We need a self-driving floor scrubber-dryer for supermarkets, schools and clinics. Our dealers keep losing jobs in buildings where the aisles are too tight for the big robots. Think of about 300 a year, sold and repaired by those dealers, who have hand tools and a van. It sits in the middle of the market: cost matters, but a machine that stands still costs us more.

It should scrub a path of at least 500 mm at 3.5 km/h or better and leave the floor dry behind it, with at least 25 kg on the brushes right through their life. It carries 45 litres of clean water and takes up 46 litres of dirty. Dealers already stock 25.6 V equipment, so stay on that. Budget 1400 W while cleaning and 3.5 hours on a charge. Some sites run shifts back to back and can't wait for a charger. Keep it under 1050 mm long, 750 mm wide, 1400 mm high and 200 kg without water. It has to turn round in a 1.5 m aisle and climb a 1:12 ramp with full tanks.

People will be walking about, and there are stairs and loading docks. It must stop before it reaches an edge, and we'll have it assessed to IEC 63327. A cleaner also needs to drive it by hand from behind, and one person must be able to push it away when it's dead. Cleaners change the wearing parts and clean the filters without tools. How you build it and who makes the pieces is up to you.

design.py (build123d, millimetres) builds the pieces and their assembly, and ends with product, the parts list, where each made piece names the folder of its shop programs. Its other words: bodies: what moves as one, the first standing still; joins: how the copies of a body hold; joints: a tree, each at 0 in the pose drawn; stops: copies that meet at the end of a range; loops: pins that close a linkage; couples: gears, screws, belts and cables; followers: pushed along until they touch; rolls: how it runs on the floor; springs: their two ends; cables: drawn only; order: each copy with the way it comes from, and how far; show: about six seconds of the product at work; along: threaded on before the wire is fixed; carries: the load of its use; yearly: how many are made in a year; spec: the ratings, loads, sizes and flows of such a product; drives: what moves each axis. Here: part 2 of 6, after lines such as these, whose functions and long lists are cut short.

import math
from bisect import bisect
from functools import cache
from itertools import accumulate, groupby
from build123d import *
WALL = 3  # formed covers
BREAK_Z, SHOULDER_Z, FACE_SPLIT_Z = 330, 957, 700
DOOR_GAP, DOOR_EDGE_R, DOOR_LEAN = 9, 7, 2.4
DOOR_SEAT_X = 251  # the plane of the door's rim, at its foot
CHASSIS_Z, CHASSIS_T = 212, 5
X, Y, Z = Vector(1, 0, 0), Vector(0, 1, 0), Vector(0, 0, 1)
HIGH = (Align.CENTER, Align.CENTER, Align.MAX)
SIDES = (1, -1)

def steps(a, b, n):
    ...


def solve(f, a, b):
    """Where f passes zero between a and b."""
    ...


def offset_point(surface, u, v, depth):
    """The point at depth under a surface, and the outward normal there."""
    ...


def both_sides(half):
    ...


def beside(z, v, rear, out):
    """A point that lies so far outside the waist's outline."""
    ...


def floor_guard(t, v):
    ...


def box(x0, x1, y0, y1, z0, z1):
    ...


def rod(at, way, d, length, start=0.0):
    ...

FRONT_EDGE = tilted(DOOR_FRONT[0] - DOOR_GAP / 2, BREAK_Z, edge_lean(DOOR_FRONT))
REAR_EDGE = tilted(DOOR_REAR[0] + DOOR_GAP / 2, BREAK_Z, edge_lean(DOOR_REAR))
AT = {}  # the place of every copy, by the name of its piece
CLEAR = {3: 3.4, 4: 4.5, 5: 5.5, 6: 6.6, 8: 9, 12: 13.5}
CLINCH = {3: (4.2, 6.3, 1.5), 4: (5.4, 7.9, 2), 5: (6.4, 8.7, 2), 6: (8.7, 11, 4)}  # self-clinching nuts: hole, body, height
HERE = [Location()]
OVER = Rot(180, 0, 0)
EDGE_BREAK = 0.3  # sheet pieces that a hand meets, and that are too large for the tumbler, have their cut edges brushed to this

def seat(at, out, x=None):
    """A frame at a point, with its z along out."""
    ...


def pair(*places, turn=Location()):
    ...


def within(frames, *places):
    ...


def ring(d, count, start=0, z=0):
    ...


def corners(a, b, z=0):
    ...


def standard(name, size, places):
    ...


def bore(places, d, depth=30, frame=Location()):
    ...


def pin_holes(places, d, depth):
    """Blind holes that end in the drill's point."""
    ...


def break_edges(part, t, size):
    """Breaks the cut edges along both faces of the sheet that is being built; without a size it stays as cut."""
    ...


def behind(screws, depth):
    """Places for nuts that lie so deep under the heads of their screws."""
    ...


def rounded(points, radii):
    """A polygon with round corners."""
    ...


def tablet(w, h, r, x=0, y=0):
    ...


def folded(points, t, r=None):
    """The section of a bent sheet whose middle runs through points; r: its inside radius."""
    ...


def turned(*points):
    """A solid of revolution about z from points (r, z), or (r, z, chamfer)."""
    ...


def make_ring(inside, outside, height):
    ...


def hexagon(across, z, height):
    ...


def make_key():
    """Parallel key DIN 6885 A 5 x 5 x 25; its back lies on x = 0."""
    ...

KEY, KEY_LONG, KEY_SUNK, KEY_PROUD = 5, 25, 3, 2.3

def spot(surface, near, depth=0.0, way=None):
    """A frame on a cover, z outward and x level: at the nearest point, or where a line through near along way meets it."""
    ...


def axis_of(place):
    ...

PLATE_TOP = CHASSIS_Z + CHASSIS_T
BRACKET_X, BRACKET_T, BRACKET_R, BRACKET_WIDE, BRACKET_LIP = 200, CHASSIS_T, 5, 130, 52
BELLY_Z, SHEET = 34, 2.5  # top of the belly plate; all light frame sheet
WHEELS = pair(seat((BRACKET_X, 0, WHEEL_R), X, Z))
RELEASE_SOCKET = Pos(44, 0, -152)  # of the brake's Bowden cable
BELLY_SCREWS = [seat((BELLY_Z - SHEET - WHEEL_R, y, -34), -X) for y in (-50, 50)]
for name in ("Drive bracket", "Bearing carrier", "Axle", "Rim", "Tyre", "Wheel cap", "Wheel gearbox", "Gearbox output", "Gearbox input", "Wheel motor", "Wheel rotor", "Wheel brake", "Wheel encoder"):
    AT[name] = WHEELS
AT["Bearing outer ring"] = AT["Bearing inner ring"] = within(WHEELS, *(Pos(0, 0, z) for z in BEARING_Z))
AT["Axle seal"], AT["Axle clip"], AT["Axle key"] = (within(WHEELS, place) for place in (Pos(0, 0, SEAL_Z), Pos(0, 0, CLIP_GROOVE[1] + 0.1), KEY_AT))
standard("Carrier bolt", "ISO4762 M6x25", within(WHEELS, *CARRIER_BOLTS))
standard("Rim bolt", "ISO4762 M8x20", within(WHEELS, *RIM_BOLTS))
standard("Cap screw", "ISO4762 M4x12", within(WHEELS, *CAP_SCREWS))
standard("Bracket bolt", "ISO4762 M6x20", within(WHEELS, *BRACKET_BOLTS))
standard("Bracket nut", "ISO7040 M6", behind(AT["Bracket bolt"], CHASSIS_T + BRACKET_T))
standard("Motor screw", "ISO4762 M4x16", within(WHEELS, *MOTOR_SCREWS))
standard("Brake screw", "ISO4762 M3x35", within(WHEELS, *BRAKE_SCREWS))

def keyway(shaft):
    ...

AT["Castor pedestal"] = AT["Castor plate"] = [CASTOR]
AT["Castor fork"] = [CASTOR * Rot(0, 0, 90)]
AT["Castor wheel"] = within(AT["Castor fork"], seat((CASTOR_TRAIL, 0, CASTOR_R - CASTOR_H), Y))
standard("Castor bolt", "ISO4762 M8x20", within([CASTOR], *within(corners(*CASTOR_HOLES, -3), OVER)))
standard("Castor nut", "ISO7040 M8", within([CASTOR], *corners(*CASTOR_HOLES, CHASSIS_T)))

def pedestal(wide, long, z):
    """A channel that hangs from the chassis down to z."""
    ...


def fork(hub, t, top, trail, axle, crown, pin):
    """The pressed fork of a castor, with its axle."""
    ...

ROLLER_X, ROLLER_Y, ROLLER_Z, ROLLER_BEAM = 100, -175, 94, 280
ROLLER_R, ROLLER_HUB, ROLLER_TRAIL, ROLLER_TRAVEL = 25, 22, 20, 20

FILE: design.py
ROLLER_PLATE, ROLLER_T, ROLLER_HOLES, ROLLER_BARREL, ROLLER_STEM = 60, 2, 43, (34, 70), 16
BEAM = Pos(0, ROLLER_Y, ROLLER_Z)
AT["Roller pedestal"], AT["Roller barrel"] = [BEAM], [BEAM * Pos(side * ROLLER_X, 0, 0) for side in SIDES]
AT["Roller fork"] = within(AT["Roller barrel"], Rot(0, 0, 90))
AT["Roller"] = within(AT["Roller fork"], seat((ROLLER_TRAIL, 0, ROLLER_R - ROLLER_Z), Y))
AT["Belly post"] = [BEAM * Pos(side * 30, 0, 0) * OVER for side in SIDES]
standard("Roller bolt", "ISO4762 M6x16", within(AT["Roller barrel"], *behind(corners(ROLLER_HOLES, ROLLER_HOLES), ROLLER_T)))
standard("Roller nut", "ISO7040 M6", behind(AT["Roller bolt"], ROLLER_T + CHASSIS_T))
standard("Belly screw", "ISO7380 M5x8", within(WHEELS, *BELLY_SCREWS) + within(AT["Belly post"], Pos(0, 0, ROLLER_Z - BELLY_Z + SHEET)))


def make_roller_pedestal():
    with BuildPart() as part:
        add(pedestal(ROLLER_BEAM, ROLLER_PLATE, ROLLER_Z))
        bore(AT["Roller bolt"], CLEAR[6], 9, BEAM)
        bore(AT["Belly post"], 5, 9, BEAM)
        bore(within(AT["Roller barrel"], OVER), ROLLER_BARREL[0] + 1, 9, BEAM)
    return part.part


@cache
def make_roller_barrel():
    """The flange with the barrel that holds the spring."""
    r, high, guide = ROLLER_BARREL[0] / 2, ROLLER_BARREL[1], ROLLER_STEM / 2 + 0.05
    with BuildPart() as part:
        extrude(tablet(ROLLER_PLATE, ROLLER_PLATE, 5), ROLLER_T, dir=-Z)
        add(turned((0, 0), (r, 0), (r, high, 1), (0, high)))
        add(turned((0, -ROLLER_T), (guide, -ROLLER_T), (guide, 20), (r - 3, 20), (r - 3, high - 3), (0, high - 3)), mode=Mode.SUBTRACT)
        bore(corners(ROLLER_HOLES, ROLLER_HOLES), 6.4, ROLLER_T)
    return part.part


@cache
def make_roller_fork():
    r, top = ROLLER_STEM / 2, 2 * ROLLER_R + 6 - ROLLER_Z
    with BuildPart() as part:
        add(fork(ROLLER_HUB, ROLLER_T, top, ROLLER_TRAIL, ROLLER_R - ROLLER_Z, 16, 6))
        add(turned((0, top), (16, top), (14, top + 7), (r, top + 7), (r, 20), (13, 20), (13, 24), (0, 24)))
    return part.part


# ---------------------------------------------------------------- links and actuators of both lifts
LINK, LINK_T, LINK_WIDE, LINK_EYE, LINK_PLAY, BUSH_FLANGE, SHOULDER, PIVOT_HOLE = 110, 8, 22, 12, 0.4, 1, 10, 8.1
BALL = dict(wide=9, sphere=16, d=19, ring=6, link=28)
CLEVIS = dict(wide=30, high=30, wall=4, long=56, pin=18, holes=38)
SLOTTED, SLOT_LONG, SLOT_WIDE = CLEVIS | dict(wide=29.6, high=48, wall=3.8, pin=36), 20, 8.2  # at work the pin stands in the middle of the slot: deck and squeegee float on the floor
ACTUATOR_SHUT, STROKE = 155, 60  # 40 lift the deck, 20 follow the wear of the bristles
CLEVIS_PIN = seat((-CLEVIS["wide"] / 2, 0, 0), X)


def clevis_screws(size):
    return [Pos(0, side * size["holes"] / 2, size["wall"]) for side in SIDES]


def link_run(rise):
    return math.sqrt(LINK**2 - rise**2)


def link_places(faces, y, heights, rise):
    """Links from the frame's pivots rearward; faces: x of the plates that they lie on, and the side."""
    return [seat((x, y, z), X * side, (0, link_run(rise), rise)) for x, side in faces for z in heights]


def link(eye_d, hole):
    with BuildPart() as part:
        with BuildSketch(Plane.XY.offset(BUSH_FLANGE + LINK_PLAY)):
            with Locations((LINK / 2, 0)):
                Rectangle(LINK, LINK_WIDE)
            with Locations((0, 0), (LINK, 0)):
                Circle(eye_d / 2)
                Circle(hole / 2, mode=Mode.SUBTRACT)
        extrude(amount=LINK_T)
    return part.part


@cache
def make_link():
    return link(LINK_WIDE, LINK_EYE)


@cache
def make_squeegee_link():
    return link(BALL["link"], BALL["d"])


@cache
def make_ball_bush(outer):
    """The outer ring or the ball of a spherical bearing."""
    with BuildPart() as part:
        with Locations((0, 0, BUSH_FLANGE + LINK_PLAY + LINK_T / 2)):
            if outer:
                Cylinder(BALL["d"] / 2 + 0.01, BALL["ring"])
                Sphere(BALL["sphere"] / 2 + 0.03, mode=Mode.SUBTRACT)
            else:
                Sphere(BALL["sphere"] / 2)
                Cylinder(BALL["d"], BALL["wide"], mode=Mode.INTERSECT)
                Cylinder(SHOULDER / 2, BALL["sphere"], mode=Mode.SUBTRACT)
    return part.part


@cache
def make_bush():
    r, face = SHOULDER / 2 + 0.02, LINK_PLAY + BUSH_FLANGE
    return turned((r, LINK_PLAY), (9, LINK_PLAY), (9, face), (LINK_EYE / 2, face), (LINK_EYE / 2, face + LINK_T, 0.3), (r, face + LINK_T))


def channel(size):
    w, h, t = size["wide"] / 2, size["high"], size["wall"]
    return [(-w, 0), (w, 0), (w, h), (w - t, h), (w - t, t), (t - w, t), (t - w, h), (-w, h)]


def clevis(size, opening):
    with BuildPart() as part:
        extrude(Plane.XZ * rounded(channel(size), 0), size["long"] / 2, both=True)
        extrude(Plane.YZ * opening, size["wide"], both=True, mode=Mode.SUBTRACT)
        bore(clevis_screws(size), CLEAR[5])
    return part.part


@cache
def make_clevis():
    return clevis(CLEVIS, tablet(8, 8, 4, 0, CLEVIS["pin"]))


SLOT_TOP = SLOTTED["pin"] + 4 - SLOT_WIDE / 2


@cache
def make_slotted_clevis():
    with BuildSketch() as slot:
        with Locations((0, SLOT_TOP - SLOT_LONG / 2)):
            SlotCenterToCenter(SLOT_LONG, SLOT_WIDE, rotation=90)
    return clevis(SLOTTED, slot.face())


def eye(reach):
    half = [(4.025, 2), (4.6, 10.8), (5.2, 10.8), (7.5, 7.5), (10, 7.5)]
    with BuildPart() as part:
        add(box(-7.5, 7.5, -10, 10, min(reach, 0), max(reach, 0)))
        add(rod((-15, 0, 0), X, 12, 30), mode=Mode.SUBTRACT)
        add(seat((0, 0, 0), X) * turned(*half, *((r, -z) for r, z in half[::-1])))
    return part.part


@cache
def make_actuator():
    """Gear case, motor and tube, from the rear pin along z."""
    with BuildPart() as part:
        with BuildSketch(Plane.XY.offset(14)):
            with Locations((0, -19)):
                SlotCenterToCenter(38, 42, rotation=90)
        extrude(amount=30)
        add([eye(14), rod((0, 0, 44), Z, 33, 84), rod((0, -38, 44), Z, 38, 58)])
        add([rod((0, 0, 45), Z, 26, STROKE + 6), rod((0, 0, 45), Z, 20.1, 90)], mode=Mode.SUBTRACT)
    return part.part


@cache
def make_actuator_rod():
    """From the front pin backward, with the screw's nut at its end."""
    with BuildPart() as part:
        add([eye(-12), rod((0, 0, -12), -Z, 20, ACTUATOR_SHUT - 57), rod((0, 0, 45 - ACTUATOR_SHUT), Z, 25.8, 6)])
    return part.part


# ---------------------------------------------------------------- scrub deck
DISC_D, DISC_XY, DECK_Y = 279, (136.5, 34), 266
DECK_Z, DECK_T, SHROUD_R, SHROUD_LOW, SHROUD_T, SHROUD_BEND = 100, 6, 133, 60, 1.5, 6
BRISTLE_Z, BACK_Z = 28, 55
DISCS = [seat((side * DISC_XY[0], DECK_Y + side * DISC_XY[1], 0), Z, (-side * DISC_XY[0], -side * DISC_XY[1], 0)) for side in SIDES]
DECK_TOP = DECK_Z + DECK_T
BRUSH_SHAFT, BRUSH_PILOT, BRUSH_MOTOR, NOZZLE_R, PIN_PCD = 16, 50, (90, 290), 75, 80
HUB_LOW, HUB_TOP = 45, 96
HUB_OUT = [(19.9, HUB_LOW, 1), (19.9, BACK_Z), (55, BACK_Z, 0.5), (55, BACK_Z + 10, 0.5), (16, BACK_Z + 10), (16, HUB_TOP, 0.5)]
HUB_IN = [(BRUSH_SHAFT / 2, HUB_TOP, 0.5), (BRUSH_SHAFT / 2, HUB_LOW)]
DRIVE_PINS, MAGNETS = within(ring(PIN_PCD, 3, 0, BACK_Z + 10), OVER), ring(PIN_PCD, 3, 60, BACK_Z)
GEAR_SCREWS = within(ring(72, 4, 45, DECK_Z - SHROUD_T), OVER)
NOZZLE, HUB_KEY = Pos(NOZZLE_R, 0, DECK_TOP), Pos(BRUSH_SHAFT / 2 - KEY_SUNK, 0, 76)
TOWER_X, TOWER_END, DECK_PIVOT_Y, DECK_PIVOT_Z, DECK_DROP, DECK_LIFT = 50, 232, 60, (149, 199), 25, 40
TOWER_Y = DECK_PIVOT_Y + link_run(DECK_DROP)
TOWER_SCREWS = [Pos(x, y, DECK_TOP + CHASSIS_T) for x in (-24, 24) for y in (185, 216)]
BRIDGE_Y, BRIDGE_WIDE = (228, 372), 50
DECK_EYE = Pos(0, DECK_Y, DECK_TOP + SLOTTED["pin"])
DECK_ANCHOR = Pos(0, 0, ACTUATOR_SHUT + DECK_LIFT) * DECK_EYE
DECK_LINKS = link_places([(side * TOWER_X, side) for side in SIDES], DECK_PIVOT_Y, DECK_PIVOT_Z, -DECK_DROP)
for name in ("Shroud", "Brush motor", "Brush shaft", "Brush hub", "Brush back", "Brush keeper", "Bristles"):
    AT[name] = DISCS
AT["Deck plate"] = AT["Deck tower"] = AT["Bridge"] = HERE
AT["Deck hanger"] = [seat((x, DECK_PIVOT_Y, 0), X, Z) for x in (TOWER_X, CHASSIS_T - TOWER_X)]
AT["Hub key"], AT["Nozzle"], AT["Hub washer"] = within(DISCS, HUB_KEY), within(DISCS, NOZZLE), within(DISCS, Pos(0, 0, HUB_LOW) * OVER)
standard("Drive pin", "ISO2338 8x20", within(DISCS, *DRIVE_PINS))
standard("Magnet", "MAGNET 12x4", within(DISCS, *MAGNETS))
standard("Gear screw", "ISO4762 M6x16", within(DISCS, *GEAR_SCREWS))
standard("Hub screw", "ISO4762 M8x20", within(DISCS, Pos(0, 0, HUB_LOW - 2) * OVER))
standard("Tower screw", "ISO4762 M5x10", TOWER_SCREWS)
SPRING = dict(wire=3, outer=37, active_coils=10, free_length=162, fitted_length=CHASSIS_Z - DECK_TOP)  # 2 x 100 N; with the deck's own weight, 38 kg on the floor
SPRING_SEAT = (30, 11)
AT["Deck spring"] = [Pos(side * 50, DECK_Y - side * 12, DECK_TOP) for side in SIDES]
AT["Spring seat"] = AT["Deck spring"] + within(AT["Deck spring"], Pos(0, 0, SPRING["fitted_length"]) * OVER)
standard("Seat screw", "ISO4762 M5x16", within(AT["Spring seat"], Pos(0, 0, SPRING_SEAT[1])))


def coil(size):
    return make_ring(size["outer"] - 2 * size["wire"], size["outer"], size["fitted_length"])


def make_deck_spring():
    return coil(SPRING)


def make_spring_seat():
    return make_ring(CLEAR[5], *SPRING_SEAT)


def make_deck_plate():
    along = Vector(*DISC_XY).normalized()
    across, reach = Z.cross(along) * 58, along * (math.hypot(*DISC_XY) + 58)
    middle, nose = Vector(0, DECK_Y), TOWER_Y - 14
    with BuildPart() as part:
        with BuildSketch(Plane.XY.offset(DECK_Z)) as sketch:
            add(rounded([middle + reach * i + across * j for i, j in ((-1, -1), (1, -1), (1, 1), (-1, 1))], 50))
            add(tablet(2 * TOWER_X - 8, DECK_Y - nose, 6, 0, (DECK_Y + nose) / 2))
        extrude(amount=DECK_T)
        bore(within(DISCS, Pos(0, 0, DECK_TOP)), BRUSH_PILOT + 0.2)
        bore(AT["Gear screw"], CLEAR[6])
        bore(AT["Nozzle"], 10)
        bore(TOWER_SCREWS + AT["Clevis screw"][:2] + AT["Seat screw"][:2], 5)
    return part.part


@cache
def make_shroud():
    r, z = SHROUD_R - SHROUD_T / 2, DECK_Z - SHROUD_T / 2
    with BuildPart() as part:
        revolve(Plane.XZ * folded([(BRUSH_PILOT / 2 + 1, z), (r, z), (r, SHROUD_LOW)], SHROUD_T, SHROUD_BEND), Axis.Z)
        chamfer(part.faces().sort_by(Axis.Z)[0].edges(), EDGE_BREAK)
        bore(GEAR_SCREWS, CLEAR[6])
        bore([NOZZLE], 11)
    return part.part


def make_deck_tower():
    x, z, top = TOWER_X - CHASSIS_T / 2, DECK_TOP + CHASSIS_T / 2, DECK_PIVOT_Z[1] - DECK_DROP + 13
    with BuildPart() as part:
        extrude(Plane.XZ * folded([(-x, top), (-x, z), (x, z), (x, top)], CHASSIS_T), TOWER_END, dir=Y)
        extrude(Plane.YZ * rounded([(TOWER_Y - 14, DECK_Z), (TOWER_END, DECK_Z), (TOWER_END, DECK_TOP + 38), (TOWER_Y + 16, top), (TOWER_Y - 14, top)], [0, 0, 8, 12, 12]), 2 * TOWER_X, both=True, mode=Mode.INTERSECT)
        bore(TOWER_SCREWS, CLEAR[5])
        bore(within(DECK_LINKS, Pos(LINK, 0, 0)), PIVOT_HOLE, CHASSIS_T)
    return part.part


@cache
def make_deck_hanger():
    low = DECK_PIVOT_Z[0] - 14
    with BuildPart() as part:
        extrude(rounded([(low, -14), (CHASSIS_Z, -14), (CHASSIS_Z, 44), (low, 14)], [12, 0, 0, 12]), CHASSIS_T, dir=-Z)
        bore([Pos(z, 0, 0) for z in DECK_PIVOT_Z], PIVOT_HOLE)
    return part.part


def make_bridge():
    z = DECK_ANCHOR.position.Z + CLEVIS["pin"] + CHASSIS_T / 2
    with BuildPart() as part:
        extrude(Plane.YZ * folded([(BRIDGE_Y[0], PLATE_TOP), (BRIDGE_Y[0], z), (BRIDGE_Y[1], z), (BRIDGE_Y[1], PLATE_TOP)], CHASSIS_T), BRIDGE_WIDE / 2, both=True)
        bore(AT["Clevis screw"][2:4], 5)
    return part.part


@cache
def make_brush_motor():
    r, top = BRUSH_MOTOR[0] / 2, BRUSH_MOTOR[1]
    with BuildPart() as part:
        add(turned((10.05, DECK_Z + 1), (BRUSH_PILOT / 2, DECK_Z + 1), (BRUSH_PILOT / 2, DECK_TOP), (r, DECK_TOP), (r, DECK_TOP + 52, 2), (r - 4, DECK_TOP + 52), (r - 4, top - 26), (r - 1, top - 26), (r - 1, top - 6, 4),
                   (14, top - 6), (14, top, 1), (0, top), (0, DECK_TOP + 40), (28, DECK_TOP + 40), (28, DECK_TOP + 22), (10.05, DECK_TOP + 22)))
        bore(GEAR_SCREWS, 6, 20)
    return part.part


@cache
def make_brush_shaft():
    with BuildPart() as part:
        add(turned((4, HUB_LOW + 0.3), (BRUSH_SHAFT / 2 - 0.01, HUB_LOW + 0.3, 0.5), (BRUSH_SHAFT / 2 - 0.01, HUB_TOP), (10, HUB_TOP), (10, DECK_TOP + 22.2), (27, DECK_TOP + 22.2), (27, DECK_TOP + 39.8), (0, DECK_TOP + 39.8), (0, HUB_LOW + 20), (4, HUB_LOW + 20)))
        add(HUB_KEY * make_key(), mode=Mode.SUBTRACT)
    return part.part


@cache
def make_brush_hub():
    with BuildPart() as part:
        add(turned(*HUB_OUT, *HUB_IN))
        add(keyway(BRUSH_SHAFT), mode=Mode.SUBTRACT)
        bore(within(DRIVE_PINS, OVER), 8)
        bore(within(MAGNETS, OVER), 12.1, 4)
    return part.part


@cache
def make_brush_back():
    """An 11 inch brush block. The outer wall of its trough overhangs, so the spinning water is pressed down to the holes, which lie against that wall."""
    wall = NOZZLE_R + 12
    with BuildPart() as part:
        add(turned((20, BRISTLE_Z), (SHROUD_R - 1, BRISTLE_Z, 1), (SHROUD_R - 1, BACK_Z, 3), (wall - 5, BACK_Z), (wall - 5, BACK_Z - 2), (wall, BACK_Z - 16), (NOZZLE_R - 10, BACK_Z - 16), (NOZZLE_R - 14, BACK_Z), (50, BACK_Z), (50, BACK_Z - 2), (30, BACK_Z - 2), (30, BACK_Z), (20, BACK_Z, 1)))
        bore(ring(2 * (wall - 4.5), 16, 0, BACK_Z - 16), 10)
        bore(within(DRIVE_PINS, OVER), 8.3, 22)
    return part.part


@cache
def make_brush_keeper():
    with BuildPart() as part:
        add(turned((30, BACK_Z - 2), (50, BACK_Z - 2), (50, BACK_Z), (30, BACK_Z)))
        bore(within(DRIVE_PINS, OVER), 8.3)
    return part.part


@cache
def make_bristles():
    with BuildPart() as part:
        add(turned((NOZZLE_R + 14, BRISTLE_Z), (NOZZLE_R + 12, 0), (DISC_D / 2, 0), (SHROUD_R - 4, BRISTLE_Z)))
        add([place * box(0, 20, -1, 1, 0, BRISTLE_Z - 3) for place in ring(2 * SHROUD_R - 14, 60)], mode=Mode.SUBTRACT)
    return part.part


@cache
def make_nozzle():
    with BuildPart() as part:
        add(turned((3, -12), (5, -12), (5, 0), (7, 0), (7, 20, 1), (3, 20)))
        add(hexagon(15, 0, 7))
        Hole(3)
    return part.part


BOW_SKEW = 9.2
BOW = Location((-13, 345, 0), (0, 0, BOW_SKEW))
BOW_APEX, BOW_R, BOW_ANGLE, BOW_FLAT, BOW_SKIRT = 243, (350, 215), 42, 8, 131
BAR_WIDE, BAR_Z, BLADE_T, BAND_T, BLADE_LOW = 25, (34, 64), 3, 1.5, 16
BOW_MARKS = list(accumulate([0, BOW_R[0] * math.radians(BOW_ANGLE), BOW_FLAT, BOW_R[1] * math.radians(90 - BOW_ANGLE), BOW_SKIRT]))
TIP = BOW_MARKS[3]
BAR_MIDDLE, BAND_END, BAND_SLANT = sum(BAR_Z) / 2, TIP - 42, 20
TIP_T, TIP_TOP, TIP_OUT, TIP_ARM, TIP_WHEEL, TIP_SLEEVE, TIP_STUD, TIP_LUG = 4, 90, (5, 11), 34, (54, 12), 13, 25, (32, 16, 28)
TIP_PLAY = 0.5  # under the pivot's head: more than sheet and shoulder scatter together
TIP_SPRING = dict(wire=1, outer=10, active_coils=9, free_length=38, fitted_length=TIP_TOP - TIP_T - BAR_Z[1])  # holds the bracket up against its knob
APEX_T, BOX_SIZE, BOX_Y, HOOD_H, HOOD_BOSS = 3, (100, 50, 26), BOW_APEX - BAR_WIDE / 2, 34, 14
BOX_Z = BAR_Z[1] + APEX_T
STUB = dict(at=(6, BOX_Y - 4, BOX_Z + BOX_SIZE[2] + 8), way=(0.7, -0.56, 0.44), d=32, long=44)
TAIL_Y, TAIL_D, TAIL_TRAIL, TAIL_STEM = BOW_APEX + 33.5, 35, 10, 34
WHEEL_LOW = BLADE_LOW + 2.5  # the blades bend over until the three wheels bear
SET_DOWN, SET_UP = 1, 5  # how far its knob moves each wheel: this sets pitch and bend, and takes up the blades' wear
GANTRY_X, GANTRY_Z, GANTRY_Y, FOOT_WIDE, FOOT_LONG = (110, -160), 275, (435, 492), 44, 50
WIPE_PIVOT_Y, WIPE_PIVOT_Z, WIPE_LIFT, WIPE_DROP = 385, (178, 243), 24, 26
WIPE_RISE = (BLADE_LOW - WIPE_LIFT) / 2
WIPE_LINKS = link_places(list(zip(GANTRY_X, (-1, 1))), WIPE_PIVOT_Y, WIPE_PIVOT_Z, WIPE_RISE)
WIPE_Y = WIPE_PIVOT_Y + link_run(WIPE_RISE)
WIPE_EYE = Pos(sum(GANTRY_X) / 2, sum(GANTRY_Y) / 2, GANTRY_Z + SLOTTED["pin"])
WIPE_ANCHOR = Pos(0, 0, ACTUATOR_SHUT + WIPE_LIFT) * WIPE_EYE
LEG_FRONT, PAD, PAD_PLAY = 40, (47, 22, 15), 0.4  # the gantry's legs slide between two pads, which take the side drag of a turn and let it roll
PAD_SCREWS = [Pos(x, 0, PAD[2]) for x in (27, 39)]
AT["Guide pad"] = [seat((x + side * (CHASSIS_T + PAD_PLAY), WIPE_Y - LEG_FRONT + 13, PLATE_TOP), Z, X * side) for x, side in zip(GANTRY_X, SIDES)]
standard("Pad screw", "ISO4762 M5x20", within(AT["Guide pad"], *PAD_SCREWS))


def bow(s, out=0.0, z=0.0):
    """A frame at s along the back of the bar from its apex: z outward, y upward."""
    x, y, angle = 0.0, BOW_APEX, 0.0
    for a, b, r in zip(BOW_MARKS, BOW_MARKS[1:], (BOW_R[0], 0, BOW_R[1], 0)):
        run = min(max(abs(s) - a, 0), b - a)
        if r:
            x, y, angle = x + r * (math.sin(angle + run / r) - math.sin(angle)), y + r * (math.cos(angle + run / r) - math.cos(angle)), angle + run / r
        else:
            x, y = x + run * math.cos(angle), y - run * math.sin(angle)
    normal = Vector(math.copysign(math.sin(angle), s), math.cos(angle))
    return seat(Vector(math.copysign(x, s), y, z) + normal * out, normal, Z.cross(normal))


def bow_strip(out, thick, end, low, high):
    marks = both_sides([m for m in BOW_MARKS if m < end] + [end])
    marks.remove(0)
    edges = [Edge.make_line(bow(s, out, low).position, bow(s, out + thick, low).position) for s in (-end, end)]
    for offset in (out, out + thick):
        for a, b in zip(marks, marks[1:]):
            p, m, q = (bow(s, offset, low).position for s in (a, (a + b) / 2, b))
            edges.append(Edge.make_line(p, q) if (m - (p + q) / 2).length < 1e-6 else Edge.make_three_point_arc(p, m, q))
    return Solid.extrude(Face(Wire(edges)), Z * (high - low))


def along_bow(marks, out, z=BAR_MIDDLE):
    return [bow(side * s, out, z) for side in SIDES for s in marks]


# Lugs and brackets are turned back by the bow's skew: the tip wheels run straight ahead.
TIP_PIVOTS = [bow(side * (TIP + 40), out, BAR_Z[1] + TIP_LUG[1] / 2) * Rot(0, -BOW_SKEW, 0) for side, out in zip(SIDES, TIP_OUT)]
TIP_AXLES = [pivot * Pos(side * TIP_ARM, WHEEL_LOW + TIP_WHEEL[0] / 2 - pivot.position.Z, 0) for pivot, side in zip(TIP_PIVOTS, SIDES)]
LUG_SCREWS = [seat((x, TIP_LUG[1] / 2, -20), Y) for x in (-10, 10)]
TIP_SCREWS = within(TIP_PIVOTS, *LUG_SCREWS)
SKIRTS, SKIRT_LONG, SKIRT_LIP = along_bow([TIP + 91], BLADE_T), 78, (10, 30)  # the lip: its width, and how far it flares
# The rear blade hangs on pins, under a latched band and two thumb screws: it comes off without tools, and is turned end for end.
SKIRT_PINS, THUMB_SCREWS = within(SKIRTS, Pos(-29, 7, BAND_T + 1), Pos(29, 7, BAND_T + 1)), within(SKIRTS, Pos(0, 0, BAND_T))
BLADE_PINS, BLADE_PIN = along_bow([100, 250], BLADE_T - 0.2) + SKIRT_PINS, (4, 16)  # their outer ends
BAND_STUD = (5, 7, 4, 8, 8.5, 2)  # a shoulder screw that stays in: shoulder, its length, thread, its length, head, its height
BAND_SCREWS, BAND_LATCH = along_bow([BAND_END - 14], 0), bow(BAND_END - 56, BLADE_T + BAND_T, BAR_MIDDLE)
FRONT_SCREWS = within(along_bow([75, 215, 330], -BAR_WIDE - BLADE_T - BAND_T - 0.15), OVER)  # their heads bridge the curve of the band
HOOD_SCREWS = [Pos(side * 39, BOX_Y - 2, BOX_Z + BOX_SIZE[2] + 12) for side in SIDES]
SUCTION_HOLES = [Pos(x, BOX_Y - x * x / (2 * BOW_R[0] - BAR_WIDE), BOX_Z) for x in (-21, 0, 21)]
TIP_KNOBS = [Pos(bow(side * (TIP - 34), -BAR_WIDE / 2, TIP_TOP).position) for side in SIDES]
FOOT_KNOBS = [Pos((BOW * bow(solve(lambda s: (BOW * bow(s, -BAR_WIDE / 2)).position.X - x - side * 32, -TIP, TIP), -BAR_WIDE / 2, BAR_Z[1] + CHASSIS_T)).position) for x, side in zip(GANTRY_X, SIDES)]
TAIL, TAIL_AXLE = Pos(0, TAIL_Y, BAR_Z[1]), WHEEL_LOW + TAIL_D / 2 - BAR_Z[1]
for name in ("Squeegee bar", "Rear blade", "Front blade", "Rear band", "Front band", "Apex plate", "Suction box", "Suction hood"):
    AT[name] = [BOW]
AT["Gantry"] = AT["Actuator shelf"] = AT["Left tip bracket"] = AT["Right tip bracket"] = HERE
AT["Squeegee hanger"] = [seat((x, WIPE_PIVOT_Y, 0), X, Z) for x in (GANTRY_X[0] + CHASSIS_T, GANTRY_X[1])]
AT["Skirt clamp"], AT["Thumb screw"], AT["Front screw"], AT["Band latch"], AT["Tip knob"] = (within([BOW], *places) for places in (SKIRTS, THUMB_SCREWS, FRONT_SCREWS, [BAND_LATCH], TIP_KNOBS))
AT["Tip lug"] = AT["Tip pivot"] = within([BOW], *TIP_PIVOTS)
AT["Tip sleeve"], AT["Tip spring"] = within([BOW], *within(TIP_AXLES, Pos(0, 0, TIP_T))), within(AT["Tip knob"], Pos(0, 0, BAR_Z[1] - TIP_TOP))
AT["Tip wheel"], AT["Foot knob"] = within(AT["Tip sleeve"], Pos(0, 0, TIP_SLEEVE / 2)), FOOT_KNOBS
AT["Tail stem"], AT["Tail fork"] = [BOW * TAIL], [BOW * TAIL * Rot(0, 0, 90 - BOW_SKEW)]
AT["Tail lock nut"], AT["Tail knob"] = ([BOW * TAIL * Pos(0, 0, z)] for z in (APEX_T + CLINCH[6][2], TAIL_STEM - 12))
AT["Hood spacer"] = within([BOW], *within(HOOD_SCREWS, Pos(0, 0, -12 - BOX_SIZE[2])))
AT["Tail wheel"] = within(AT["Tail fork"], seat((TAIL_TRAIL, 0, TAIL_AXLE), Y))
standard("Tail nut", "CLINCH M6", [BOW * TAIL * Pos(0, 0, APEX_T)])
standard("Tip screw", "ISO7380 M4x25", within([BOW], *TIP_SCREWS))
AT["Tip axle"] = within([BOW], *TIP_AXLES)
standard("Tip nut", "ISO7040 M6", within(AT["Tip sleeve"], Pos(0, 0, TIP_SLEEVE)))
standard("Blade pin", "ISO2338 {}x{}".format(*BLADE_PIN), within([BOW], *within(BLADE_PINS, Pos(0, 0, -BLADE_PIN[1]))))
AT["Band screw"] = within([BOW], *BAND_SCREWS)
standard("Hood screw", "ISO4762 M5x55", within([BOW], *HOOD_SCREWS))

LINKS = DECK_LINKS + WIPE_LINKS
AT["Link"], AT["Squeegee link"], AT["Pivot screw"] = DECK_LINKS, WIPE_LINKS, within(LINKS, Pos(0, 0, 0), Pos(LINK, 0, 0))
AT["Bush"] = AT["Pivot screw"][:8]
AT["Ball ring"] = AT["Ball"] = AT["Pivot screw"][8:]
standard("Pivot nut", "ISO7040 M8", within(AT["Pivot screw"], Pos(0, 0, -CHASSIS_T) * OVER))
AT["Actuator"] = [DECK_ANCHOR * OVER, WIPE_ANCHOR * Rot(0, 180, 0)]
AT["Actuator rod"] = [DECK_EYE * OVER, WIPE_EYE * OVER]
ENDS = [(DECK_EYE, SLOTTED), (DECK_ANCHOR * Rot(0, 180, 0), CLEVIS), (WIPE_EYE, SLOTTED), (WIPE_ANCHOR * OVER, CLEVIS)]
AT["Slotted clevis"], AT["Clevis"] = ([end * Pos(0, 0, -size["pin"]) for end, size in ENDS[k::2]] for k in (0, 1))
AT["Clevis pin"] = [end * CLEVIS_PIN for end, _ in ENDS]
standard("Clevis nut", "ISO7040 M6", within(AT["Clevis pin"], OVER))
standard("Clevis screw", "ISO4762 M5x10", [end * Pos(0, 0, -size["pin"]) * screw for end, size in ENDS for screw in clevis_screws(size)])
BAR_TAPS = [(TIP_KNOBS, 6, 60), (TIP_SCREWS, 4, 29), (THUMB_SCREWS, 5, 19), (BAND_SCREWS, 4, 10.5), (FRONT_SCREWS, 4, 15), (HOOD_SCREWS, 5, 58), (within([BOW.inverse()], *FOOT_KNOBS), 6, 23)]  # places, thread, depth from the head


def make_squeegee_bar():
    with BuildPart() as part:
        add(bow_strip(-BAR_WIDE, BAR_WIDE, BOW_MARKS[-1], *BAR_Z))
        for places, d, depth in BAR_TAPS:
            bore(places, d, depth)
        pin_holes(BLADE_PINS, *BLADE_PIN)
        bore(SUCTION_HOLES, 18, 40)
    return part.part


def make_rear_blade():
    with BuildPart() as part:
        add(bow_strip(0, BLADE_T, BOW_MARKS[-1], BLADE_LOW, BAR_Z[1]))
        for places, d in ((THUMB_SCREWS, CLEAR[5]), (within(BLADE_PINS, Pos(0, 0, 1)), CLEAR[4]), (within(BAND_SCREWS, Pos(0, 0, 5)), BAND_STUD[4] + 0.5)):
            bore(places, d, 10)
    return part.part


def make_front_blade():
    with BuildPart() as part:
        add(bow_strip(-BAR_WIDE - BLADE_T, BLADE_T, TIP + 30, BLADE_LOW, BAR_Z[1]))
        bore(FRONT_SCREWS, CLEAR[4], 10)
        add([place * box(-2.5, 2.5, -1, 8, -5, 5) for place in along_bow([30, 90, 150, 210, 290, 350], -BAR_WIDE, BLADE_LOW)], mode=Mode.SUBTRACT)  # water gates
    return part.part


def band_windows():
    """Along the band toward its middle. The left stud stands free in a wide window, and only the latch holds that end; with it off, the right end slides 8 out of its keyhole."""
    r, wide = BAND_STUD[0] / 2 + 0.25, BAND_STUD[4] / 2 + 0.75
    return [half + [(x, -y) for x, y in half[::-1]] for half in ([(-8, wide), (10, wide)], [(0.2 - r, r), (3, r), (3, wide), (14, wide)])]

def make_band_latch():
    """Its foot is spot welded to the band; its bail pulls on the stud's shoulder, and is wide enough to lift over the head."""
    shoulder, long, _, _, head, _ = BAND_STUD
    r = head / 2 + 0.25
    bend = BAND_LATCH.inverse() * BAND_SCREWS[0] * Pos(r - shoulder / 2, 0, long - 2.2) * Rot(0, 0, 180)
    with BuildPart() as part:
        add(bend * make_ring(2 * r, 2 * r + 4, 2))
        add(bend * box(-10, 0, -10, 10, -1, 3), mode=Mode.SUBTRACT)
        add([box(-8, 8, -7, 7, 0, 2), box(-24, 12, -7, 7, 2, 7)])
        for side in SIDES:
            start, end = Vector(8, side * (r + 1), 4), (bend * Pos(0.6, -side * (r + 1), 1)).position
            add(rod(start, end - start, 1.9, (end - start).length))
    return part.part


def make_rear_band(edge=EDGE_BREAK):
    with BuildPart() as part:
        add(bow_strip(BLADE_T, BAND_T, BAND_END + BAND_SLANT, BAR_Z[0] - 2, BAR_Z[1]))
        for end, side in zip(along_bow([BAND_END + BAND_SLANT / 2], BLADE_T, BAR_Z[0] - 2), SIDES):  # both ends are cut back at a slant
            extrude(end * rounded([(side * x, y) for x, y in ((BAND_SLANT / 2, -1), (-BAND_SLANT, -1), (-BAND_SLANT, 26), (-BAND_SLANT / 2 - 1, 26))], 0), 5, both=True, mode=Mode.SUBTRACT)
        for stud, side, window in zip(BAND_SCREWS, SIDES, band_windows()):
            extrude(stud * rounded([(side * x, y) for x, y in window], 0), 8, both=True, mode=Mode.SUBTRACT)
        add([place * box(x - 3, x + 3, -1, 4, -5, 5) for place in along_bow([52, 156, 285], BLADE_T, BAR_Z[0] - 2) for x in (-8, 8)], mode=Mode.SUBTRACT)
        break_edges(part, BAND_T, edge)
    return part.part


def make_front_band(edge=EDGE_BREAK):
    with BuildPart() as part:
        add(bow_strip(-BAR_WIDE - BLADE_T - BAND_T, BAND_T, TIP + 30, *BAR_Z))
        break_edges(part, BAND_T, edge)
        bore(within(FRONT_SCREWS, Pos(0, 0, 1)), CLEAR[4], 10)
    return part.part


@cache
def make_skirt_clamp():
    with BuildPart() as part:
        extrude(Plane.YZ * folded([(15, BAND_T / 2), (-12, BAND_T / 2), Vector(-12, BAND_T / 2) + Vector(-SKIRT_LIP[0], 0).rotate(Axis.Z, -SKIRT_LIP[1])], BAND_T), SKIRT_LONG / 2, both=True)
        fillet([e for e in part.edges() if abs(e.length - BAND_T) < 1e-3 and abs(e.center().Y + 2) > 14], 3)
        bore(SKIRT_PINS[:2], CLEAR[4], frame=SKIRTS[0])
        bore(THUMB_SCREWS[:1], CLEAR[5], frame=SKIRTS[0])
    return part.part


@cache
def make_thumb_screw():
    return turned((0, -14), (2.5, -14, 0.5), (2.5, 0), (5, 0), (5, 7.5), (10, 7.5, 0.5), (10, 11.5, 0.5), (0, 11.5))


@cache
def make_front_screw():
    return turned((0, -12), (2, -12, 0.4), (2, 0), (8, 0, 0.4), (8, 3.5, 0.4), (0, 3.5))


@cache
def make_guard_screw():
    return turned((0, -10), (2.5, -10, 0.5), (2.5, 0), (10, 0, 0.4), (10, 4, 0.4), (0, 4))


def make_tip_spring():
    return coil(TIP_SPRING)


@cache
def make_tip_lug():
    long, high, wide = TIP_LUG
    with BuildPart() as part:
        Box(long, high, wide, align=HIGH)
        bore(HERE, 6, wide)
        bore(LUG_SCREWS, CLEAR[4])
    return part.part


@cache
def make_tip_axle():
    return turned((0, -0.4), (4.1, -0.4), (4.1, 0), (3, 0), (3, TIP_STUD, 0.6), (0, TIP_STUD))


def tip_lever(k):
    """A lever that rocks on the lug: it carries the wheel, and the knob draws its end down."""
    side, (x, y, z), pivot, knob = SIDES[k], AT["Tip axle"][k].position, AT["Tip pivot"][k].position, AT["Tip knob"][k].position
    outline = [(pivot.Y - 10, pivot.Z - 10), (y - 12, pivot.Z - 10), (y - 12, z - 12), (y + 12, z - 12), (y + 12, BAR_Z[1] + 4), (knob.Y + 14, BAR_Z[1] + 4), (knob.Y + 14, TIP_TOP + 9), (pivot.Y - 10, TIP_TOP + 9)]
    web = x + side * TIP_T / 2
    with BuildPart() as part:
        extrude(Plane.XZ * folded([(web, z - 20), (web, TIP_TOP - TIP_T / 2), (knob.X - side * 11, TIP_TOP - TIP_T / 2)], TIP_T), 500, dir=Y)
        extrude(Plane.YZ * rounded(outline, [6, 4, 10, 10, 4, 4, 0, 0]), 400, both=True, mode=Mode.INTERSECT)
        corner = [(x - side * 16, pivot.Y - 10), (knob.X - side * 11, knob.Y - 14), (knob.X - side * 20, knob.Y - 14), (knob.X - side * 20, pivot.Y - 10)]
        extrude(Pos(0, 0, TIP_TOP) * rounded(corner, 0), TIP_T, dir=-Z, mode=Mode.SUBTRACT)  # the flange tapers, clear of the rising shroud
        bore([AT["Tip axle"][k] * OVER], 6, TIP_T)
        bore([AT["Tip pivot"][k] * OVER], PIVOT_HOLE, TIP_T)
        with BuildSketch(Plane(knob + Y * 1.2)):
            SlotCenterToCenter(5, CLEAR[6], rotation=90)
        extrude(amount=-TIP_T, mode=Mode.SUBTRACT)
    return part.part


def make_left_tip_bracket():
    return tip_lever(0)


def make_right_tip_bracket():
    return tip_lever(1)


def make_apex_plate():
    x, y = BOX_SIZE[0] / 2 + 3, BOX_SIZE[1] / 2 + 3
    with BuildPart() as part:
        extrude(Plane.XY.offset(BAR_Z[1]) * rounded([(-x, BOX_Y - y), (x, BOX_Y - y), (x, BOX_Y + y), (14, TAIL_Y + 12), (-14, TAIL_Y + 12), (-x, BOX_Y + y)], 6), APEX_T, dir=Z)
        bore(SUCTION_HOLES, 18)
        bore(HOOD_SCREWS, CLEAR[5], 60)
        bore([TAIL * OVER], CLINCH[6][0])
    return part.part


def make_suction_box():
    with BuildPart() as part:
        with BuildSketch(Plane((0, BOX_Y, BOX_Z))):
            RectangleRounded(*BOX_SIZE[:2], 6)
            RectangleRounded(BOX_SIZE[0] - 6, BOX_SIZE[1] - 6, 3, mode=Mode.SUBTRACT)
        extrude(amount=BOX_SIZE[2])
    return part.part


def make_suction_hood():
    z = BOX_Z + BOX_SIZE[2]

    def roof(inset):
        tiers = ((0, BOX_SIZE[0], BOX_SIZE[1], 0), (8, BOX_SIZE[0], BOX_SIZE[1], 0), (HOOD_H - 12, 74, 42, -3), (HOOD_H - inset, 46, 26, -9))
        return Solid.make_loft([(Pos(0, BOX_Y, z + h) * tablet(w - 2 * inset, d - 2 * inset, 6 - inset, 0, y)).outer_wire() for h, w, d, y in tiers], ruled=True)

    with BuildPart() as part:
        add([roof(0), rod(STUB["at"], STUB["way"], STUB["d"], STUB["long"])])
        add([roof(2.5), rod(STUB["at"], STUB["way"], STUB["d"] - 5, STUB["long"] + 2, -1), box(-99, 99, 0, 400, 0, z)], mode=Mode.SUBTRACT)
        for place in HOOD_SCREWS:  # each boss runs from its spacer up into the roof and out into the end wall, so its counterbore is shut off from the vacuum
            boss = tablet(20 + HOOD_BOSS, HOOD_BOSS, HOOD_BOSS / 2 - 0.5, place.position.X + math.copysign(10, place.position.X), place.position.Y)
            add(Solid.extrude(Pos(0, 0, z) * boss, Z * HOOD_H).intersect(roof(1)))
        bore(HOOD_SCREWS, CLEAR[5])
        bore(within(HOOD_SCREWS, OVER), 9.5, HOOD_H)
    return part.part


def make_tail_stem():
    return turned((0, -10), (4.5, -10), (4.5, -9.1), (3, -9.1), (3, -7.4), (11, -7.4), (11, -6), (8, -SET_UP), (3, -SET_UP), (3, TAIL_STEM, 0.5), (0, TAIL_STEM))


def make_tail_fork():
    with BuildPart() as part:
        add(fork(16, 1.5, -7.5, TAIL_TRAIL, TAIL_AXLE, 11, 5))
        bore(HERE, 6.1, 10)
    return part.part


def make_gantry(edge=EDGE_BREAK):
    """Carries the squeegee on two feet, and takes the links and the actuator. The feet's slots are open to the rear: a squeegee that catches pulls out together with its knobs."""
    t, low = CHASSIS_T, BAR_Z[1]
    with BuildPart() as part:
        for x, side, knob in zip(GANTRY_X, SIDES, FOOT_KNOBS):
            leg, y = x + side * t / 2, knob.position.Y
            back, front = y + FOOT_WIDE / 2, y - FOOT_WIDE / 2
            outline = [(front, low - 1), (back, low - 1), (back, low + 30), (WIPE_Y + 13, low + 62), (WIPE_Y + 13, GANTRY_Z - 24), (GANTRY_Y[1], GANTRY_Z - 14), (GANTRY_Y[1], GANTRY_Z + 1),
                       (GANTRY_Y[0], GANTRY_Z + 1), (GANTRY_Y[0], GANTRY_Z - 16), (WIPE_Y - LEG_FRONT, GANTRY_Z - 30), (WIPE_Y - LEG_FRONT, low + 90), (WIPE_Y - 26, low + 50), (front, low + 16)]
            half = Solid.extrude(Plane.XZ * folded([(WIPE_EYE.position.X, GANTRY_Z - t / 2), (leg, GANTRY_Z - t / 2), (leg, low + t / 2), (x + side * FOOT_LONG, low + t / 2)], t), Y * 700)
            add(half.intersect(Solid.extrude(Plane.YZ.offset(-300) * rounded(outline, 0), X * 600)))
        for knob in FOOT_KNOBS:
            with BuildSketch(Plane(knob.position + Y * FOOT_WIDE / 2)):
                SlotCenterToCenter(FOOT_WIDE, CLEAR[6], rotation=90)
            extrude(amount=-t, mode=Mode.SUBTRACT)
        break_edges(part, t, edge)
        bore(within(WIPE_LINKS, Pos(LINK, 0, 0)), PIVOT_HOLE, t)
        bore(AT["Clevis screw"][4:6], 5)
    return part.part


@cache
def make_guide_pad():
    with BuildPart() as part:
        Box(*PAD, align=(Align.MIN, Align.CENTER, Align.MIN))
        bore(PAD_SCREWS, CLEAR[5])
    return part.part


HANGER_WIDE = 40


@cache
def make_squeegee_hanger():
    low, top = WIPE_PIVOT_Z[0] - 14, WIPE_PIVOT_Z[1] + 14
    with BuildPart() as part:
        extrude(tablet(top - low, HANGER_WIDE, 12, (low + top) / 2), CHASSIS_T, dir=-Z)
        bore([Pos(z, 0, 0) for z in WIPE_PIVOT_Z], PIVOT_HOLE)
    return part.part


# ---------------------------------------------------------------- frame
FLOOR_Z, FLOOR_X, FOOT_X, SHELF_Z, DIVIDE_Y, TOP_Z, TOP_X = 365, 226, 248, 613, 87, 1100, 146  # battery floor, tank shelf, top plate
FLANGE, LINER_T, LINER_GAP = 28, 1.5, 4
TONGUE_R = 20  # corners of the chassis plate's cut-outs round the tongue that carries the rear castor
JAMB_X, JAMB_Z, JAMB_WIDE = DOOR_SEAT_X - 0.1 - LINER_T - LINER_GAP, (345, 1005), 30
REAR_SET, REAR_LEAN = 1.85, 2.87  # the rear jamb follows the rear shell
FRONT_JAMB = FRONT_EDGE * Location((JAMB_X, 0, 0), (0, -DOOR_LEAN, 0))
REAR_JAMB = REAR_EDGE * Location((JAMB_X - REAR_SET, 0, 0), (0, -REAR_LEAN, 0))
PUMP_AT, VALVE_AT, STRAINER_XY = Pos(-40, -62, PLATE_TOP), Pos(0, 36, PLATE_TOP), (150, -12)
FLOOR_WINDOW, FLOOR_WINDOW_Y = (160, 95, 20), (20, 245)  # in both walls of the battery floor
STRAINER_WAY = (110, 28)  # a notch from the front window to the strainer lets a hand reach its bowl from the left door: width and corner radius
LIDARS = pair(Location((203, -174, PLATE_TOP), (0, 0, 52)))
GRIP_X, GRIP_Z, GRIP_BAR = 163, 1110, (40, 10, 143, 18)  # the bar under a grip: width, thickness, length, how much of it lies above the grip
AIR_WAY_X, EXHAUST_X, INLET_X, PORT_Z, EXHAUST_D, NOTCH = -96, -58, 58, TOP_Z + 28, 36, (64, 64, 10)
LOOM_X, LOOM_Z, LOOM_FOOT = 160, 1145, 136
RELEASE = seat((-FLOOR_X, 132, FLOOR_Z - 27), -X, Z)  # behind the right door; while the knob is out, its switch keeps the drives off
RELEASE_PULL, PANEL_HOLE = 20, 22.3
CART_HOLES = [seat((FLOOR_X, y, FLOOR_Z - 25), X) for y in (132, 350)]  # the battery cart docks in these


def on_front(x, z):
    """A place on the front bulkhead, z forward and y upward."""
    return FRONT_EDGE * seat((x, -SHEET, z - BREAK_Z), -Y, X)


def on_rear(x, z):
    return REAR_EDGE * seat((x, SHEET, z - BREAK_Z), Y, -X)


def wall_y(frame, z, offset):
    """y of the plane that lies so far behind a bulkhead's inner face."""
    lean = math.radians(frame.orientation.X)
    return frame.position.Y + offset / math.cos(lean) - (z - BREAK_Z) * math.tan(lean)


FRONT_FEET = [Pos(x, wall_y(FRONT_EDGE, PLATE_TOP, -20), PLATE_TOP + SHEET) for x in steps(-140, 140, 3)]
REAR_FEET = [Pos(x, wall_y(REAR_EDGE, PLATE_TOP, 20), PLATE_TOP + SHEET) for x in (-205, -118, 62, 175)]
FLOOR_FEET = pair(*(Pos(FOOT_X - 9, y, PLATE_TOP + SHEET) for y in (-40, 100, 225, 345)))
FRONT_TIES = [on_front(x, FLOOR_Z - 18) for x in steps(-180, 180, 2)] + [on_front(x, TOP_Z + 18) for x in steps(-120, 120, 2)]
REAR_TIES = [on_rear(x, z) for z, xs in ((FLOOR_Z - 18, steps(-180, 180, 2)), (SHELF_Z - 18, steps(-170, 170, 2)), (TOP_Z + 18, (-134, 134))) for x in xs]
SHELF_Z_ARM = WIPE_ANCHOR.position.Z + CLEVIS["pin"]
ARM_SCREWS = within([on_rear(WIPE_EYE.position.X, SHELF_Z_ARM + 44)], *corners(36, 30, CHASSIS_T))
RAIL_Y, RAIL = 343, (20, 3, 400)
RAIL_SCREWS = [Pos(x, RAIL_Y + 12, FLOOR_Z + RAIL[1]) for x in steps(-165, 165, 3)]  # their tips clear the bridge
TABS = (-110, 110)
WAYS, REAR_WAY, WAY_D, HOSE_WAY_D = ((182, 275), (-182, 275), (208, 440)), (200, 300), 44, 22
AT["Cable bush"], AT["Chassis bush"] = [*(on_front(*way) for way in WAYS), on_rear(*REAR_WAY)], [Pos(0, -200, PLATE_TOP)]
AT["Loom clip"] = [Pos(LOOM_FOOT, y, TOP_Z + SHEET) for y in steps(-60, 280, 2)]
AT["Shoulder socket"] = AT["Shoulder plug"] = pair(Pos(108, 50, TOP_Z + SHEET))  # under the roof: each shoulder comes off with its own harness
AT["Console socket"] = AT["Console plug"] = [on_rear(x, 1060) * Rot(0, 0, -90) for x in (103, 129)]  # for the screen housing, and for the rest of the back
SOCKET_STUDS = [Pos(x, 0, 0) for x in (-12, 12)]
AT["Release guide"] = AT["Release knob"] = AT["Release switch"] = [RELEASE]
# Two fans draw 50 m3/h through the grille and the lidar windows and blow it over the electrics, whose 130 W warm it by 8 K; it goes on under the roof and down the rear bay.
FAN, FANS = (60, 30, 50), pair(Pos(102, -194, PLATE_TOP))  # size, height with its filter, pitch of its holes
AT["Fan"] = FANS
standard("Fan screw", "ISO4762 M4x35", within(FANS, *corners(FAN[2], FAN[2], FAN[1])))
AT["Hose bush"] = [Pos(0, 0, PLATE_TOP - DECK_TOP) * nozzle for nozzle in AT["Nozzle"]] + [Pos((wheel * RELEASE_SOCKET).position.X, 0, PLATE_TOP) for wheel in WHEELS]
GRIPS = pair(on_rear(GRIP_X, GRIP_Z) * Pos(0, 0, GRIP_BAR[1]) * Rot(0, 0, -90))
GRIP_SCREWS, BAR_SCREWS = (within(GRIPS, *behind(places, SHEET + GRIP_BAR[1])) for places in (HERE, [Pos(x, 0, 0) for x in (50, 112)]))
GRIP_PINS = within(GRIPS, Pos(11, 0, -GRIP_BAR[1]))
DRIVER_WAYS = [(side * GRIP_X, TOP_Z - 8) for side in SIDES]  # a long bit reaches the grip screws through the front bulkhead
GUARD_SPOTS, GUARD_TAB = pair(*(spot(floor_guard, p) for p in ((50, -277, 41), (272, -135, 41)))), WALL + 0.35 + SHEET
for name in ("Chassis plate", "Belly plate", "Battery floor", "Tank shelf", "Top plate", "Battery rail"):
    AT[name] = HERE
AT["Front bulkhead"], AT["Rear bulkhead"], AT["Grip"], AT["Grip bar"] = [FRONT_EDGE], [REAR_EDGE], GRIPS, GRIPS
standard("Foot screw", "ISO4762 M5x8", FLOOR_FEET + FRONT_FEET + REAR_FEET)
standard("Tie screw", "ISO7380 M5x8", FRONT_TIES + REAR_TIES)
standard("Arm screw", "ISO4762 M5x10", ARM_SCREWS)
standard("Rail screw", "ISO7380 M5x8", RAIL_SCREWS)
standard("Grip screw", "ISO4762 M12x35", GRIP_SCREWS)
standard("Grip pin", "ISO2338 4x16", GRIP_PINS)
standard("Bar screw", "ISO7380 M6x12", BAR_SCREWS)
AT["Guard screw"] = within(GUARD_SPOTS, Pos(0, 0, 0.1))  # the wide head bears with its rim on the curved wall


def make_chassis_plate():
    edge = lambda v, rear: beside(PLATE_TOP, v, rear and abs(v) < 3, -9)[:2]
    marks = both_sides([0, 1, 1.5, 2, 3])
    marks.remove(0)
    with BuildPart() as part:
        with BuildSketch(Plane.XY.offset(CHASSIS_Z)):
            add(Face(Wire([Edge.make_three_point_arc(*(edge(v, rear) for v in (a, (a + b) / 2, b))) for rear in (False, True) for a, b in zip(marks, marks[1:])])))
            with Locations(*(tuple(place.position)[:2] for place in DISCS)):
                Circle(BRUSH_MOTOR[0] / 2 + 9, mode=Mode.SUBTRACT)
            with Locations(*(tuple(place.position)[:2] for place in AT["Hose bush"])):
                Circle(HOSE_WAY_D / 2, mode=Mode.SUBTRACT)
            half = [(TOWER_X + 0.5, DECK_PIVOT_Y + 48), (TOWER_X + 0.5, DECK_PIVOT_Y), (TOWER_X + 22, DECK_PIVOT_Y), (TOWER_X + 22, BRIDGE_Y[0] - 12)]
            add([rounded(half + [(-x, y) for x, y in half[::-1]], [5, 5, 5, TONGUE_R, TONGUE_R, 5, 5, 5]), tablet(50, 92, 8, 0, DECK_Y + 19)], mode=Mode.SUBTRACT)  # deck links, actuator
            for x, side in zip(GANTRY_X, SIDES):
                slot = [(-21, WIPE_PIVOT_Y - 22), (CHASSIS_T + 0.2, WIPE_PIVOT_Y - 22), (CHASSIS_T + 0.2, WIPE_Y - 48), (24, WIPE_Y - 48), (24, 600), (-21, 600)]
                add(rounded([(x + side * a, b) for a, b in slot], [TONGUE_R, 0, 4, 4, 0, 0]), mode=Mode.SUBTRACT)  # squeegee links
            add([tablet(80, 90, 20, 70, 535), tablet(56, 90, 20, AIR_WAY_X, 541)], mode=Mode.SUBTRACT)  # suction hose; spill hose, exhaust and cooling air
        extrude(amount=CHASSIS_T)
        bore(LIDARS, 46)
        bore(AT["Bracket bolt"], CLEAR[6])
        bore(AT["Chassis bush"], WAY_D)
        bore(FANS, FAN[0] - 3)
        bore(AT["Foot screw"] + AT["Block screw"] + AT["Seat screw"][2:] + AT["Pad screw"], 5)
        bore(AT["Unit screw"][:PLATE_UNITS] + AT["Fan screw"], 4, 40)
    return part.part


@cache
def make_snap_bush(d, t):
    r = d / 2
    return turned((r - 2, 1.5, 0.6), (r + 2, 1.5, 0.6), (r + 2, 0), (r, 0), (r, -t), (r + 0.8, -t), (r - 0.5, -t - 2.5), (r - 2, -t - 2.5))


def push_stud():
    return turned((0, -SHEET - 4), (2, -SHEET - 4), (3.7, -SHEET - 0.1), (3.1, -SHEET - 0.1), (3.1, 0), (0, 0))


@cache
def make_loom_clip():
    eye_at = Vector(LOOM_X - LOOM_FOOT, 0, LOOM_Z - TOP_Z - SHEET)
    with BuildPart() as part:
        add([push_stud(), turned((0, 0), (8, 0), (8, 2), (4, 5), (0, 5))])
        add(rod((0, 0, 2.5), eye_at - Z * 2.5, 7, (eye_at - Z * 2.5).length - 13))
        add(seat(eye_at - Y * 5, Y) * make_ring(25, 29, 10))
    return part.part


def plug_nose(grow):
    """Its cut corners key it."""
    return Solid.extrude(Plane.YZ.offset(5) * rounded([(-10 - grow, 2), (10 + grow, 2), (10 + grow, 14), (6, 18), (-6, 18), (-10 - grow, 14)], 0), X * 15)


@cache
def make_shoulder_socket():
    with BuildPart() as part:
        add([box(-20, 20, -12, 12, 0, 20), *(place * push_stud() for place in SOCKET_STUDS)])
        add(plug_nose(0), mode=Mode.SUBTRACT)
    return part.part


@cache
def make_shoulder_plug():
    with BuildPart() as part:
        add([plug_nose(0.02), box(20, 42, -12, 12, 1, 20)])
    return part.part


def make_release_guide():
    return turned((0, -66), (10.5, -66, 1), (10.5, -14), (11, -14), (11, 0), (14, 0), (14, 3, 0.6), (4.05, 3), (4.05, -40), (0, -40))


def make_release_switch():
    with BuildPart() as part:
        extrude(Plane.XY.offset(-48) * tablet(30, 52, 4, 0, -11), 24, dir=Z)
        bore(HERE, 21, 60)
    return part.part


@cache
def make_fan():
    size, high, pitch = FAN
    with BuildPart() as part:
        extrude(tablet(size, size, 4), high, dir=Z)
        Hole(size / 2 - 1.5)
        add([rod((0, 0, 8), Z, 26, high - 8), *(place * Rot(40, 0, 0) * box(12, size / 2 - 1.4, -6, 6, -0.5, 0.5) for place in ring(0, 7, z=high - 10))])
        bore(corners(pitch, pitch, high), CLEAR[4], high)
    return part.part


def make_release_knob():
    return turned((0, -39), (4, -39), (4, 3), (8, 3), (8, 11), (14, 13), (14, 18, 1.5), (0, 18))


def make_belly_plate(edge=EDGE_BREAK):
    low, inside = BELLY_Z - SHEET, GUARD_TAB - SHEET / 2
    rim = lambda v: Vector(offset_point(floor_guard, 1.4, v, 16)[0].X, offset_point(floor_guard, 1.4, v, 16)[0].Y)
    marks = (-1.94, -1.5, -1, 1, 1.5, 1.94)
    back = [rim(marks[-1]), (BRACKET_X, -100), (BRACKET_X, BRACKET_WIDE / 2), (-BRACKET_X, BRACKET_WIDE / 2), (-BRACKET_X, -100), rim(marks[0])]
    with BuildPart() as part:
        with BuildSketch(Plane.XY.offset(low)):
            add(Face(Wire([Edge.make_three_point_arc(*(rim(v) for v in (a, (a + b) / 2, b))) for a, b in zip(marks, marks[1:])] + Wire.make_polygon(back, close=False).edges())))
            with Locations(*((side * ROLLER_X, ROLLER_Y) for side in SIDES)):
                Circle(ROLLER_TRAIL + ROLLER_R + 5, mode=Mode.SUBTRACT)
            with Locations(*((x, -100) for x in (-110, 0, 110))):
                Circle(12, mode=Mode.SUBTRACT)  # drains
        extrude(amount=SHEET)
        for place in GUARD_SPOTS:  # a tab lies against the guard
            normal, at = axis_of(place), place.position - axis_of(place) * inside
            out = Vector(normal.X, normal.Y).normalized()
            slant, z = -normal.Z / out.dot(normal), low + SHEET / 2 - at.Z
            extrude(Plane(at, x_dir=out, z_dir=out.cross(Z)) * folded([(-20, z), (slant * z, z), (slant * 7, 7)], SHEET), 8, both=True)
        break_edges(part, SHEET, edge)
        bore(AT["Belly screw"], CLEAR[5])
        clinch_holes("Belly plate")
    return part.part


def bulkhead(frame, jamb, way, top, foot_x, openings):
    """A web with a foot, and a jamb on each side that points into the door opening; way: 1 for the front one."""
    into = frame.inverse()
    middle = lambda y, z: tuple((into * Pos(0, y, z)).position)[1:]
    y, z = wall_y(frame, PLATE_TOP + SHEET / 2, -way * SHEET / 2), PLATE_TOP + SHEET / 2
    edge = lambda z: tuple((into * jamb * Pos(-2 * SHEET, 0, z - BREAK_Z)).position)[::2]
    low = middle(y, z)[1] + 2 * SHEET
    half = [(edge(PLATE_TOP)[0], low), edge(JAMB_Z[0]), edge(JAMB_Z[1] + 30), (186, top - BREAK_Z)]
    with BuildPart() as part:
        extrude(Plane.XZ * rounded(half + [(-a, b) for a, b in half[::-1]], [0, 0, 0, 12, 12, 0, 0, 0]), SHEET, dir=-Y * way)
        extrude(Plane.YZ * folded([middle(y - way * FLANGE, z), middle(y, z), (-way * SHEET / 2, low + 10)], SHEET), foot_x, both=True)
        section = Pos(0, 0, JAMB_Z[0] - BREAK_Z) * folded([(-12, -way * SHEET / 2), (-SHEET / 2, -way * SHEET / 2), (-SHEET / 2, way * JAMB_WIDE)], SHEET)
        side = into * jamb * Solid.extrude(section, Z * (JAMB_Z[1] - JAMB_Z[0]))
        add([side, side.mirror(Plane.YZ)])
        for w, h, r, x, z in openings:
            extrude(Plane.XZ * tablet(w, h, r, x, z - BREAK_Z), 2 * FLANGE, both=True, mode=Mode.SUBTRACT)
    return part.part
